We supply mounting systems for framed solar modules on roofs, and our installers now carry separate clamps for row ends, for row middles and for each frame height. We want one universal module clamp that replaces them all.

1. Volume: 2,000,000 a year.
2. It fits our aluminium rail, 40 mm wide and 37 mm high. The top has a 24 mm flat with an open channel along its middle. Shoulders fall from the flat at 40 degrees below horizontal to a ledge on each side. The ledges face down, 8.5 mm below the top; under them the rail is 34 mm wide.
3. The same item holds IEC 61215 modules with frames 30 to 50 mm high, standing on the rail.
4. It works between two modules, 15 mm apart, and at the end of a row. There it uses our moulded end support, which stands on the rail behind the clamp. The support has two upright toothed ribs on 11 mm centres, with teeth of 2.1 mm pitch, 1 mm deep, facing away from the module. The ribs end 26.5 mm above the rail's top.
5. It must be able to cover at least 8 mm of each frame, and never more than 13 mm, where the cells begin.
6. It arrives in one piece, goes onto the rail anywhere along its length by hand with no more than 80 N, and then slides along it. Installers have one hand free and a T30 bit, working from above.
7. Drivers are set to 4.5 N·m and may overshoot to 6.5 N·m. The clamp must still hold afterwards.
8. Wind uplift is 2,400 Pa on modules of up to 2 square metres, with four clamps to a module.
9. It bonds the anodised frames to the bare rail, under 0.1 ohm, without extra parts.
10. It lives outdoors for 25 years. What shows from above is black.
11. Mass: 70 g at most, since crews carry hundreds onto the roof.

---

## What the clamp has to hold

A clamp between two modules carries a quarter of each: 2,400 Pa × 2 m² × ¼ × 2 = 2,400 N. At a row's end it carries 1,200 N.

The screw sets the larger load. With M6 and a torque factor of 0.2, 4.5 N·m gives 4.5 / (0.2 × 0.006) = 3,750 N, and 6.5 N·m gives 5,400 N. The first exceeds the wind load, so the joint stays closed unless friction and settling take more than 36% of it. The second is the strength case.

Frame height varies by 20 mm, so the screw needs 20 mm of travel without losing its thread or running into the rail.

## Choosing the layout

| Question | Option | Result |
|---|---|---|
| Getting onto the rail | Rigid hooks | Go on only from the rail's end; loses |
| | Sprung U with hooks | Goes on anywhere; chosen |
| Where the thread sits | Low, just above the rail | The tip drops 20 mm below the thread on thin frames, deep into the rail's channel, whose depth is not given; loses |
| | High, on a tall U | The tip stays out of the rail; chosen |
| Row end | Plain head | The frame starts 6 mm from the screw: 3,750 × 6 = 22,500 N·mm on a core of 10.7 mm³ is 2,100 MPa; loses |
| | Head with a toothed leg | The support props the far side; chosen |
| Thread | Tapped 2 mm strip | Strips at about 7.5 kN, only 1.4 times the 5.4 kN; loses |
| | Drawn collar | About 11 kN; chosen |

One head serves both positions. Turned a quarter turn, its leg hangs in the gap between modules. At a row's end the leg points away from the module.

## Fitting 20 mm of travel above the rail

I measure from the underside of the clip's feet, which puts the rail's top at 10.5 mm. The clip is 37 mm high and its collar ends at 33.5 mm.

The head is 6.5 mm deep, and its dish seats the screw 1.5 mm below its top. On a 30 mm frame the seat is at 45.5 mm, so a 35 mm screw ends at 10.5 mm, level with the rail's top and over the open channel. On a 50 mm frame it ends at 30.5 mm, 3 mm past the collar. A 30 mm screw would leave only 1.5 mm in the thread at 50 mm; a 40 mm screw would enter the rail by 5 mm at 30 mm.

## A clip that is its own spring

The clip is 12 mm wide, to stand in the 15 mm gap. Its legs are 20 mm apart outside, then flare over the rail's shoulders to 45 mm at the feet. The feet clear the rail by 0.5 mm a side, and the hooks reach 1.8 mm under each ledge.

Pushed on straight, each leg must spread 1.8 mm. Hooked under one ledge and rocked over the other, each spreads (40 − 18.2 − 20.5) / 2 = 0.65 mm. That is how it is fitted, and the hook ends have a 25 degree lead-in. A rib bridges each flare bend, so the flex goes to the upper legs and the bridge.

At 4.5 N·m each hook takes 1,875 N. With the load in the middle of the 0.7 mm flat seat, the lever to the middle of the leg's thickness is 2.95 mm. The stress is 1,875 × 2.95 / 8 + 1,875 / 24 = 770 MPa, or 1,110 MPa at 6.5 N·m. Higher up, the leg stands 9.55 mm inside the load, which alone would mean 1,875 × 9.55 / 8 = 2,240 MPa; but the legs close by 0.5 mm and then bear on the rail's sides, which takes up most of that bending. Soft S355 yields at 355 MPa. Soft strip of 3 mm would still see about 410 MPa; with the head thickened likewise, the two pressings would go from about 50 g to 75 g, over the mass limit. I keep 2 mm and case harden it. A medium-carbon steel such as C45, once hardened, would resist the load but crack in bends with an inside radius of 1.6 mm, so the steel is formed soft and hardened afterwards.

The collar and strip give 3.5 mm of threaded wall, 3 mm of it below the rounded entry. The screw's thread strips at about π × 5 × 3 × 0.5 × 480 MPa = 11 kN.

## A head that turns past the clip

If only the two side rims were turned down, the flat 2 mm top between them, 35 mm wide, would carry 1,875 N on an 11.75 mm lever from the screw head's edge to the rim: 22,000 / 23.3 = 940 MPa. So the front is turned down too and the top is dished, which makes the head a pan. I estimate that a soft pan would still dish at about 4.7 kN, below the 5.4 kN case, so it is hardened too.

The leg is a channel 13 mm wide, 14.4 mm at the frames' top edge, so it enters the 15 mm gap. A crease stiffens the bend where it joins the top. Its flanges end in three teeth each, of the support's pitch.

The inner edges of the teeth swing at a radius of 12.5 mm; the clip's corners are at 11.7 mm. The leg's tip slopes at the flare's own angle and clears it by about 0.5 mm on a 30 mm frame.

Four points, 0.4 mm high, stand under the rim. At least two lie on each frame in either position. Sinking one fully takes about 0.785 mm² × 700 MPa = 550 N; between modules each frame gets 1,875 N.

## Making two million a year

| Piece | Material | Process | What it asks of the shape |
|---|---|---|---|
| Rail clip | Structural steel S355, 2 mm | Strip of its own width collared, tapped, cut off, pressed into its U; case hardened, tumbled, zinc flake coated, then sprayed black outside | Bends across the grain; collar clear of the bends; hooks open enough for the mandrel to leave |
| Head | Structural steel S355, 2 mm | Blanked with its teeth, leg formed, pan drawn, points coined; case hardened, zinc flake and black powder coated | One thickness, round corners, sloped dish wall; hole pierced after forming |
| Screw | Class 8.8, black zinc-nickel | Bought, ISO 7380 M6 × 35 with T30 socket | Standard length and drive |
| Retaining washer | PA6, 5.3 × 10 × 1 mm | Bought | A flat face under the dish |

The screw's seat and the rim's edge are masked from the powder, so current can pass and no paint creeps under the preload. The clip's thread and hook seats are masked from its black spray for the same reasons. The washer grips the thread and only holds the loose head up.

## Putting it together

1. Pass the screw through the head and push the washer up the thread against the dish.
2. Set the clip in a rail-shaped nest.
3. With the leg beside an open side of the U, drive the screw in to the 43 mm frame setting.
4. Check that the head swivels freely, and pack.

## Check against the brief

| Need | Verdict |
|---|---|
| 1. Volume | Press work and standard bought parts suit it: over 4,000 hours, one clamp each 7.2 s. Cycle times of hardening, coating and assembly still to be worked out |
| 2. Rail | Met: 0.5 mm a side; 1.8 mm under each ledge when centred, 1.3 mm at the least |
| 3. Frames 30 to 50 mm | Met between modules, with the full thread engaged throughout |
| 4. Both positions | Between modules met; row end missed with the present support, and to be tested with the changed one |
| 5. Cover 8 to 13 mm | Met with the head square: 10.2 to 10.8 mm between modules, as the leg has 0.3 mm a side in the gap (with the clip against one frame the head can skew until a corner covers just over 13 mm, so installers must centre the clip and square the head before tightening); up to 11.7 mm at a row's end, with the play in the screw's hole |
| 6. By hand, 80 N | To be tested, with one hand; estimated at 50 N when rocked on. One T30 screw: met. Packed assembled, and slides with 0.5 mm a side: met |
| 7. 4.5 and 6.5 N·m | To be tested; the clip is estimated to carry 8 kN |
| 8. Uplift | Preload covers it between modules when new, 3,750 N against 2,400 N; what remains after 25 years is to be worked out; pull test to confirm, row end included |
| 9. Bonding under 0.1 ohm | To be tested |
| 10. 25 years, black | Black met: head, screw and the clip's outside are black. The clip's feet show 4.5 to 5 mm beyond the head on each side and would be silver in zinc flake alone, so the clip gets one more coating pass; life to be tested |
| 11. 70 g | Met: 58 g |

Trade-offs I accept, except where an open point below says otherwise:

- On a 50 mm frame only one tooth on each flange reaches the support. Lower teeth would strike the clip's flare at 30 mm. The tooth flanks, near 45 degrees, also push the leg outwards, with up to about the force they carry and some 30 mm below the head's top. The leg's bending must be worked out before release, and this joint needs a load test. The teeth, 12 mm behind the screw, take at least 22,500 / 18 = 1,250 N; on two teeth 2 mm wide and 1 mm deep that is 310 MPa, which would crush a moulded plastic. The support's ribs must stand 4.2 mm taller, so that all three teeth bite, and be faced with toothed steel down to the rail, which means changing the buyer's mould. Plastic teeth would still see at least 104 MPa, and 150 MPa at 6.5 N·m, while even glass-filled polyamide, once moist, breaks at about 130 MPa.
- The metal round the threaded hole yields locally, and at 6.5 N·m the hooks yield slightly too. Whether they still hold depends on the case's depth and hardness, which must be set before release. A sharp ledge corner beds in the hook's bend and is rounded by the first tightening.
- Below a setting of about 36 mm the leg meets the clip's rib, so the head is turned before the screw is run down.
- Nothing stops the screw from being backed right out, with the head on it. Both could then fall from the roof onto someone, so the screw's tip must be staked once it is through the collar; that adds a press stroke and leaves less than 3 mm of lift over a 50 mm frame. A trial must show that the hard collar doesn't roll the stake flat when a driver runs in reverse.
- Pushed on straight instead of rocked, the clip needs far more than 80 N.

Open points, none of them settled in the model below yet:

- Taller support ribs with steel teeth: hold up release.
- Staked screw: holds up release.
- Leg's bending at a row's end, to be worked out: holds up release.
- Case's depth and hardness, to be set: hold up release.

design.py (build123d, millimetres) builds the pieces and their assembly, and ends with product, the parts list, where each made piece names the folder of its shop programs. Its other words: bodies: what moves as one, the first standing still; joins: how the copies of a body hold; joints: a tree, each at 0 in the pose drawn; after: joints that move first; holds_by: the pair that keeps a setting, or hand, or load; flexible: thin and springy; stops: copies that meet at the end of a range; followers: pushed along until they touch; order: each copy with the way it comes from, and how far; show: about six seconds of the product at work; stands: false if it is held, hung or bolted down; mounted: what a wall, door or bench holds; comes_out: pulls right out; part_of: the larger machine; limbs: a latch, tab or flap that bends as part of its piece; carries: the load of its use; yearly: how many are made in a year; spec: the ratings, loads, sizes and flows of such a product; tools: tool points with their payload.

FILE: design.py
"""Click-on solar module clamp: a pressed head, drawn down by one screw toward a clip that hooks round the rail."""
from math import degrees, radians, sin, tan

from build123d import *


# Both strips are the cold-forming grade, S355MC to EN 10149-2
CLIP_STEEL = "structural steel S355"  # takes the tight hooks, ribs and collar; a tempered case then makes it a spring
HEAD_STEEL = "structural steel S355"  # drawn soft; a hard case then bears the screw and keeps the bonding points sharp

# Rail and module frame, which are not part of the clamp
RAIL_W = 40  # the system's own 40 x 37 rail; the screw's tip stands over its open channel
RAIL_TOP = 10.5  # above the clip's feet, with the rail's sloping shoulders close under the flares
FRAME_MIN, FRAME_SET, FRAME_MAX = 30, 43, 50

# Screw: M6 x 1, button head to ISO 7380, T30 socket to ISO 10664
THREAD_D, PITCH = 6, 1
NUT_CLASS = "6E"  # to ISO 965: tapped 0.06 oversize, of which the clip's coat takes 0.04
SCREW_L, TIP_CHAMFER = 35, 0.6
BUTTON_D, BUTTON_H, BUTTON_RIM, BUTTON_FLAT, BUTTON_R = 10.5, 3.3, 0.5, 6, 4.5
SOCKET_D, SOCKET_CORE, SOCKET_DEPTH, FLUTE_R, LOBE_R, LOBES = 5.6, 4, 2.2, 1.1, 0.3, 6

# Retaining washer: grips the thread under the dish, and keeps the head up and level
WASHER_D, WASHER_BORE, WASHER_T = 10, 5.3, 1

# Rail clip
CLIP_T, CLIP_W, CLIP_H = 2, 12, 37
BRIDGE_SPAN, FOOT_SPAN, FLARE = 20, 45, 50
BRIDGE_R, WAIST_R, FOOT_R = 3.6, 6, 3.6  # on the outer face
HOOK_GRIP = 1.8  # under each ledge of the rail; the screw's pull draws the hooks in until the ledges bed in their bends
LEAD_H, LEAD_ANGLE = 1.6, 25  # lead-in on the hooks' ends; the clip is hooked on one side and rocked on
RIB_H, RIB_R, RIB_FLANK, RIB_LEAN, RIB_BLEND, RIB_L = 3.7, 2.6, 30, 17, 1, 26
BEVEL_W, BEVEL_H = 0.3, 1.5  # where the bridge's bends draw its edges in
COLLAR_D, COLLAR_H = THREAD_D + CLIP_T, 1.5  # threaded collar, as high as the hole's metal gives
ENTRY_R = 0.5  # where the collar is drawn in
HOOK_GAP = RAIL_W - 2 * HOOK_GRIP
TOE_Y = FOOT_SPAN / 2 - FOOT_R + FOOT_R / tan(radians(45 - FLARE / 2))  # where flare and hook would meet
WAIST_Z = (TOE_Y - BRIDGE_SPAN / 2) / tan(radians(FLARE))

# Head; its origin is the middle of its top face
HEAD_T, HEAD_L, HEAD_W, RIM_H = 2, 35, 36, 6.5
EDGE_R, CORNER_R = 4, 4.5
DISH_D, DISH_H, DISH_SLOPE, DISH_ROOT_R, DISH_BROW_R = 14, 1.5, 30, 1, 6
HOLE_D = 6.4  # close M6 clearance to ISO 273
CREASE_END, CREASE_R, CREASE_FLANK, CREASE_SLOPE, CREASE_BLEND = 11.5, 1, 15, 45, 3
LEG_W, LEG_L, LEG_R = 13, 34, 3.6
NECK_H, NECK_R = 16, 12  # where the leg's rolled edges begin to run apart
THROAT_Y, THROAT_H, THROAT_R, SHOULDER_Y, SHOULDER_H = 7, 5.5, 3, 13, 4
CUTBACK_X, NOTCH = -12.7, 0.5  # the rim is cut back to clear the end support
SPUR_X, SPUR_L, SPUR_H = -8, 1.5, 0.3  # grips the frame between two modules
# Bare points under the rim pierce a frame's anodising, to bond it: two lie on each frame in either setting
POINT_D, POINT_H, POINT_AT, POINT_INSET = 1, 0.4, 10, 1.4
FLANGE_LOW, FLANGE_HIGH, RELIEF = 4.2, 4.8, 0.3  # from the leg's back; kept low, to swing past the clip
FLANGE_START, FLANGE_FULL, FLANGE_PEAK, RELIEF_AT = 6, 7.5, 23, 26.5  # below the top face
TEETH, TOOTH_PITCH, TOOTH_H = 3, 2.1, 1
TOOTH_LEAD = 2.1  # the leg's tip slopes up to the teeth, to clear the clip's flare between the thinnest frames

BACK_X = -HEAD_L / 2
WEB_X, FLANGE_X, ROOT_X = BACK_X + HEAD_T, BACK_X + FLANGE_LOW, BACK_X + FLANGE_HIGH
TOOTH_X = ROOT_X + TOOTH_H
HEEL_X = TOOTH_X - TOOTH_LEAD * tan(radians(FLARE))
HEAD_Z = RAIL_TOP + FRAME_SET + RIM_H
WASHER_Z = HEAD_Z - DISH_H - HEAD_T - WASHER_T

# The head's cut edges: rim and flange seen from the side (x, z), neck seen from the back (y, z)
RIM_LINE = [(-HEAD_L, -SHOULDER_H), (CUTBACK_X - 2 * NOTCH, -SHOULDER_H), (CUTBACK_X, NOTCH - SHOULDER_H),
            (SPUR_X, -RIM_H - SPUR_H), (SPUR_X + SPUR_L, -RIM_H),
            (-NOTCH, -RIM_H), (0, NOTCH - RIM_H), (NOTCH, -RIM_H), (HEAD_L, -RIM_H)]
FLANGE_LINE = [(HEEL_X, -LEG_L),
               *[(ROOT_X if n % 2 else TOOTH_X, TOOTH_LEAD - LEG_L + n * TOOTH_PITCH / 2) for n in range(2 * TEETH)],
               (ROOT_X - RELIEF, -RELIEF_AT), (ROOT_X, -FLANGE_PEAK), (FLANGE_X, -NECK_H), (FLANGE_X, -FLANGE_FULL)]
NECK_LINE = [(LEG_W / 2, -NECK_H), (THROAT_Y, -THROAT_H), (SHOULDER_Y, -SHOULDER_H)]


def bead_section(radius, flank, depth):
    """A vee with a round crest about the origin; it opens toward -y."""
    apex = radius / sin(radians(flank))
    half = (apex + depth) * tan(radians(flank))
    with BuildSketch() as vee:
        Polygon((0, apex), (-half, -depth), (half, -depth), align=None)
        fillet(vee.vertices().sort_by(Axis.Y)[-1], radius)
    return vee.sketch


def clip_form(inset, width=CLIP_W):
    """All that lies within the clip's outer face (inset 0) or inner face (inset CLIP_T)."""
    toe = (TOE_Y - inset / tan(radians(45 - FLARE / 2)), inset)
    waist = (BRIDGE_SPAN / 2 - inset, WAIST_Z - inset * tan(radians(FLARE / 2)))
    corner = (BRIDGE_SPAN / 2 - inset, CLIP_H - inset)
    with BuildPart() as form:
        with BuildSketch(Plane.YZ) as half:
            Polygon((0, inset), toe, waist, corner, (0, CLIP_H - inset), align=None)
            for point, radius in (toe, FOOT_R - inset), (waist, WAIST_R + inset), (corner, BRIDGE_R - inset):
                fillet(half.vertices().sort_by_distance(point)[0], radius)
        extrude(amount=width / 2, both=True)
        # Rib across the waist
        with BuildSketch(Location((0, BRIDGE_SPAN / 2, WAIST_Z), (RIB_LEAN, 0, 0)) * Pos(0, RIB_H - RIB_R)):
            add(bead_section(RIB_R - inset, RIB_FLANK, RIB_H))
        extrude(amount=RIB_L / 2, both=True)
        fillet(form.edges(Select.NEW), RIB_BLEND + inset)
        mirror(about=Plane.XZ)
    return form.part


def clip_mouth(width=CLIP_W):
    """The gap between the hooks, which widens toward the rail."""
    with BuildPart() as mouth:
        with BuildSketch(Plane.YZ):
            Polygon((0, 0), (HOOK_GAP / 2 + LEAD_H * tan(radians(LEAD_ANGLE)), 0), (HOOK_GAP / 2, LEAD_H),
                    (HOOK_GAP / 2, FOOT_R), (0, FOOT_R), align=None)
            mirror(about=Plane.YZ)
        extrude(amount=width / 2, both=True)
    return mouth.part


def make_rail_clip():
    with BuildPart() as clip:
        add(clip_form(0))
        add(clip_form(CLIP_T), mode=Mode.SUBTRACT)
        add(clip_mouth(), mode=Mode.SUBTRACT)
        # Bevels
        for side in 1, -1:
            with BuildSketch(Location((0, side * (BRIDGE_SPAN / 2 - BRIDGE_R), CLIP_H - BRIDGE_R), (90 - side * 45, 0, 0))):
                with Locations((CLIP_W / 2, BRIDGE_R)):
                    Polygon((0, 0), (-BEVEL_W, 0), (0, -BEVEL_H), align=None)
                mirror(about=Plane.YZ)
            extrude(amount=BRIDGE_R, both=True, mode=Mode.SUBTRACT)
        # Tapped collar
        with BuildSketch(Plane.XY.offset(CLIP_H - CLIP_T)):
            Circle(COLLAR_D / 2)
        extrude(amount=-COLLAR_H)
        Hole(THREAD_D / 2)
        fillet(clip.edges(Select.LAST).filter_by(GeomType.CIRCLE).sort_by(Axis.Z)[-1], ENTRY_R)
    return clip.part


def creased(body, inset):
    """Sinks the stiffening crease into the bend between the head's top and its leg."""
    with BuildPart() as form:
        add(body)
        with BuildSketch(Location((BACK_X, 0, -CREASE_END), (0, CREASE_SLOPE, -90)) * Pos(0, -CREASE_R)):
            add(bead_section(CREASE_R + inset, CREASE_FLANK, CREASE_END))
        extrude(amount=HEAD_L, both=True, mode=Mode.SUBTRACT)
        fillet(form.edges(Select.NEW), CREASE_BLEND - inset)
    return form.part


def head_form(inset, depth=LEG_L):
    """All that lies within the untrimmed pan's outer face (inset 0) or inner face (inset HEAD_T)."""
    floor_r = DISH_D / 2 + inset * tan(radians(DISH_SLOPE / 2))
    root, brow = (floor_r, -DISH_H - inset), (floor_r + DISH_H / tan(radians(DISH_SLOPE)), -inset)
    with BuildPart() as form:
        with BuildSketch(Plane.XY.offset(-depth)):
            RectangleRounded(HEAD_L - 2 * inset, HEAD_W - 2 * inset, CORNER_R - inset)
        extrude(amount=depth - inset)
        fillet(form.edges().group_by(Axis.Z)[-1], EDGE_R - inset)
        # Dish for the screw's head
        with BuildSketch(Plane.XZ) as dish:
            Polygon((0, root[1]), root, brow, (HEAD_L, -inset), (HEAD_L, DISH_H), (0, DISH_H), align=None)
            for point, radius in (root, DISH_ROOT_R + inset), (brow, DISH_BROW_R - inset):
                fillet(dish.vertices().sort_by_distance(point)[0], radius)
        revolve(axis=Axis.Z, mode=Mode.SUBTRACT)
    return creased(form.part, inset)


def leg_form(depth=LEG_L):
    """All that lies within the leg's outer face: its rolled edges run apart at the neck."""
    with BuildPart() as form:
        with BuildSketch(Plane.YZ.offset(BACK_X)):
            with BuildLine():
                side = Polyline((0, 0), (0, -depth), (LEG_W / 2, -depth), (LEG_W / 2, -NECK_H))
                neck = JernArc(side @ 1, (0, 1), NECK_R, -90)
                Polyline(neck @ 1, (LEG_W / 2 + NECK_R, 0), (0, 0))
            make_face()
            mirror(about=Plane.YZ)
        extrude(amount=HEAD_L)
        back = form.faces().sort_by(Axis.X)[0].edges()
        fillet(back.filter_by(Axis.Z).group_by(Axis.Z)[0] + back.filter_by(GeomType.CIRCLE), LEG_R)
    return form.part


def leg_channel(depth=LEG_L):
    """The room between the leg's flanges."""
    with BuildPart() as channel:
        with BuildSketch():
            RectangleRounded(-2 * WEB_X, LEG_W - 2 * HEAD_T, LEG_R - HEAD_T)
        extrude(amount=-depth)
    return channel.part


def head_outline():
    """All that lies within the cut edges: the leg with its neck, and the pan down to its rim."""
    with BuildPart() as outline:
        with BuildSketch(Plane.YZ) as leg:
            Polygon((0, 0), (0, -LEG_L), (LEG_W / 2, -LEG_L), *NECK_LINE, align=None)
            fillet(leg.vertices().sort_by_distance(NECK_LINE[1])[0], THROAT_R)
            mirror(about=Plane.YZ)
        extrude(amount=BACK_X)
        add(leg_form(), mode=Mode.INTERSECT)
        with BuildSketch(Plane.XZ):
            Polygon(*RIM_LINE, (HEAD_L, HEAD_T), (-HEAD_L, HEAD_T), align=None)
        extrude(amount=HEAD_W, both=True)
        # Bonding points
        spots = (POINT_AT, HEAD_W / 2 - POINT_INSET), (HEAD_L / 2 - POINT_INSET, POINT_AT)
        with Locations([(x, side * y, -RIM_H - POINT_H / 2) for x, y in spots for side in (1, -1)]):
            Cone(0, POINT_D / 2, POINT_H)
    return outline.part


def make_head():
    # The leg's two flanges, whose teeth bite the end support at the end of a row
    with BuildPart() as flanges:
        with BuildSketch(Plane.XZ):
            Polygon((WEB_X, -LEG_L), *FLANGE_LINE, (WEB_X, -FLANGE_START), align=None)
        extrude(amount=SHOULDER_Y, both=True)
        add(leg_channel(), mode=Mode.SUBTRACT)
    with BuildPart() as head:
        add(head_form(0))
        add(head_form(HEAD_T), mode=Mode.SUBTRACT)
        add(flanges.part)
        add(head_outline(), mode=Mode.INTERSECT)
        Hole(HOLE_D / 2)
    return head.part


def make_screw():
    with BuildPart() as screw:
        with BuildSketch(Plane.XZ):
            with BuildLine():
                side = Polyline((BUTTON_FLAT / 2, BUTTON_H), (0, BUTTON_H), (0, -SCREW_L), (THREAD_D / 2, -SCREW_L),
                                (THREAD_D / 2, 0), (BUTTON_D / 2, 0), (BUTTON_D / 2, BUTTON_RIM))
                RadiusArc(side @ 0, side @ 1, BUTTON_R)
            make_face()
        revolve(axis=Axis.Z)
        chamfer(screw.edges().sort_by(Axis.Z)[0], TIP_CHAMFER)
        with BuildSketch(Plane.XY.offset(BUTTON_H)) as socket:
            Circle(SOCKET_D / 2)
            with PolarLocations(SOCKET_CORE / 2 + FLUTE_R, LOBES):
                Circle(FLUTE_R, mode=Mode.SUBTRACT)
            fillet(socket.vertices(), LOBE_R)
        extrude(amount=-SOCKET_DEPTH, mode=Mode.SUBTRACT)
    return screw.part


def make_retaining_washer():
    with BuildPart() as washer:
        with BuildSketch():
            Circle(WASHER_D / 2)
            Circle(WASHER_BORE / 2, mode=Mode.SUBTRACT)
        extrude(amount=WASHER_T)
    return washer.part


if __name__ == "__main__":
    assembly = Compound(children=[
        Location((0, 0, 0)) * make_rail_clip(),  # Rail clip-1
        Location((0, 0, HEAD_Z)) * make_head(),  # Head-1
        Location((0, 0, HEAD_Z - DISH_H)) * make_screw(),  # Screw-1
        Location((0, 0, WASHER_Z)) * make_retaining_washer(),  # Retaining washer-1
    ])

TURN = 360 / PITCH  # degrees of the screw for a millimetre
RISE = CLIP_H + SCREW_L + PITCH - (HEAD_Z - DISH_H)  # until the screw is off its thread
DROP = WASHER_Z - CLIP_H  # until the washer meets the bridge, with the leg beside the clip; any frame stops it sooner
# Hooked under one ledge and rocked over the other, each leg of the clip gives this far
SPREAD = (RAIL_W - HOOK_GAP / 2 - (FOOT_SPAN / 2 - CLIP_T)) / 2
STIFF_Y = (COLLAR_D + CLIP_T) / 2  # the collar stiffens the bridge this far; the rest flexes with the legs
FLEX_Y, FLEX_Z = (BRIDGE_SPAN - CLIP_T) / 2, CLIP_H - CLIP_T / 2
FLEX = degrees(SPREAD / FLEX_Z)
LEGS = {"near leg": -1, "far leg": 1}

product = {
    "name": "Universal solar module clamp",
    "yearly": 2000000,
    "pieces": {
        # Black outside, over zinc flake; the thread and the hooks' seats stay bare for the bond
        "Rail clip": {"folder": "rail_clip", "material": CLIP_STEEL, "finish": "#2e2b29 paint",
                      "threads": [{"male": False, "d": THREAD_D, "pitch": PITCH,
                                   "from": [0, 0, CLIP_H], "to": [0, 0, CLIP_H - CLIP_T - COLLAR_H]}]},
        "Head": {"folder": "head", "material": HEAD_STEEL, "finish": "#2e2b29 paint"},
        "Screw": {"bought": f"ISO7380 M{THREAD_D}x{SCREW_L} with T30 socket, fully threaded, class 8.8, black zinc-nickel plated",
                  "finish": "blackened steel"},
        "Retaining washer": {"bought": f"retaining washer for M{THREAD_D}, {WASHER_BORE} x {WASHER_D} x {WASHER_T}, nylon",
                             "material": "PA6", "finish": "black plastic", "flexible": True},  # its bore springs over the thread
    },
    "bodies": {"clip": ["Rail clip-1"], "screw": ["Screw-1", "Retaining washer-1"], "head": ["Head-1"]},
    "joins": [["Retaining washer-1", "Screw-1", "press"]],
    "joints": [
        {"name": "screw", "type": "screw", "on": "clip", "moves": "screw", "at": [0, 0, CLIP_H], "axis": [0, 0, 1],
         "pitch": PITCH, "range": [-DROP * TURN, RISE * TURN], "comes_out": True},
        # Turned while it is raised: 0 at the end of a row, 90 between two modules. It rides on the washer
        {"name": "head", "type": "turn-slide", "on": "clip", "moves": "head", "at": [0, 0, HEAD_Z - DISH_H],
         "axis": [0, 0, 1], "range": [-DROP, RISE], "after": {"screw": RISE * TURN}, "holds_by": ["Head-1", "Screw-1"]},
    ],
    "followers": [{"joint": "head.slide", "between": ["Head-1", "Retaining washer-1"], "toward": -1}],
    "stops": [{"joint": "screw", "at": -DROP * TURN, "between": ["Retaining washer-1", "Rail clip-1"]}],
    # The legs flex along their length, not about one line
    "limbs": [{"name": name, "of": "Rail clip-1", "at": [0, side * FLEX_Y, FLEX_Z], "axis": [side, 0, 0], "range": [0, FLEX],
               "box": [[-CLIP_W, min(side * STIFF_Y, side * FOOT_SPAN), -CLIP_T],
                       [CLIP_W, max(side * STIFF_Y, side * FOOT_SPAN), CLIP_H + CLIP_T]]} for name, side in LEGS.items()],
    "order": [
        {"put": ["Rail clip-1"]},
        {"group": "top", "steps": [
            {"put": ["Head-1"]},
            {"put": ["Screw-1"], "from": [0, 0, 1], "travel": SCREW_L + BUTTON_H},
            {"put": ["Retaining washer-1"], "from": [0, 0, -1], "travel": SCREW_L},
        ]},
        {"put": ["@top"], "from": [0, 0, 1], "travel": SCREW_L},
    ],
    "show": [
        {"move": dict.fromkeys(LEGS, FLEX), "seconds": 0.5},
        {"move": dict.fromkeys(LEGS, 0), "seconds": 0.2},
        {"move": {"head.turn": 90}, "seconds": 1},
        {"move": {"screw": (FRAME_MIN - FRAME_SET) * TURN}, "seconds": 4.3},
    ],
    "carries": [{"on": ["Head-1"], "newtons": 2400, "way": [0, 0, 1]}],  # wind on a quarter of each of two modules
    "stands": False, "mounted": ["Rail clip-1"], "part_of": "solar module mounting system",
    "spec": {
        "size": [36, 45, 60], "grams": 58,
        "mates": [["Rail clip-1", "solar mounting rail 40 x 37"], ["Head-1", "module frame 30 to 50"],
                  ["Head-1", "toothed end support"]],
        "swap": {"pull": [1, 0, 0], "grip": "Head-1", "release": "screw", "live": False, "tools": True},  # along the rail
        # The motor is the installer's cordless driver
        "work": [{"drive": "screw", "by": "motor", "rated": 4500, "out": "head.slide", "travel": FRAME_MAX - FRAME_MIN, "newtons": 3000}],
        "loads": [{"joint": "screw", "newton_metres": 6.5}],  # tightened to 4.5, never beyond this
    },
}
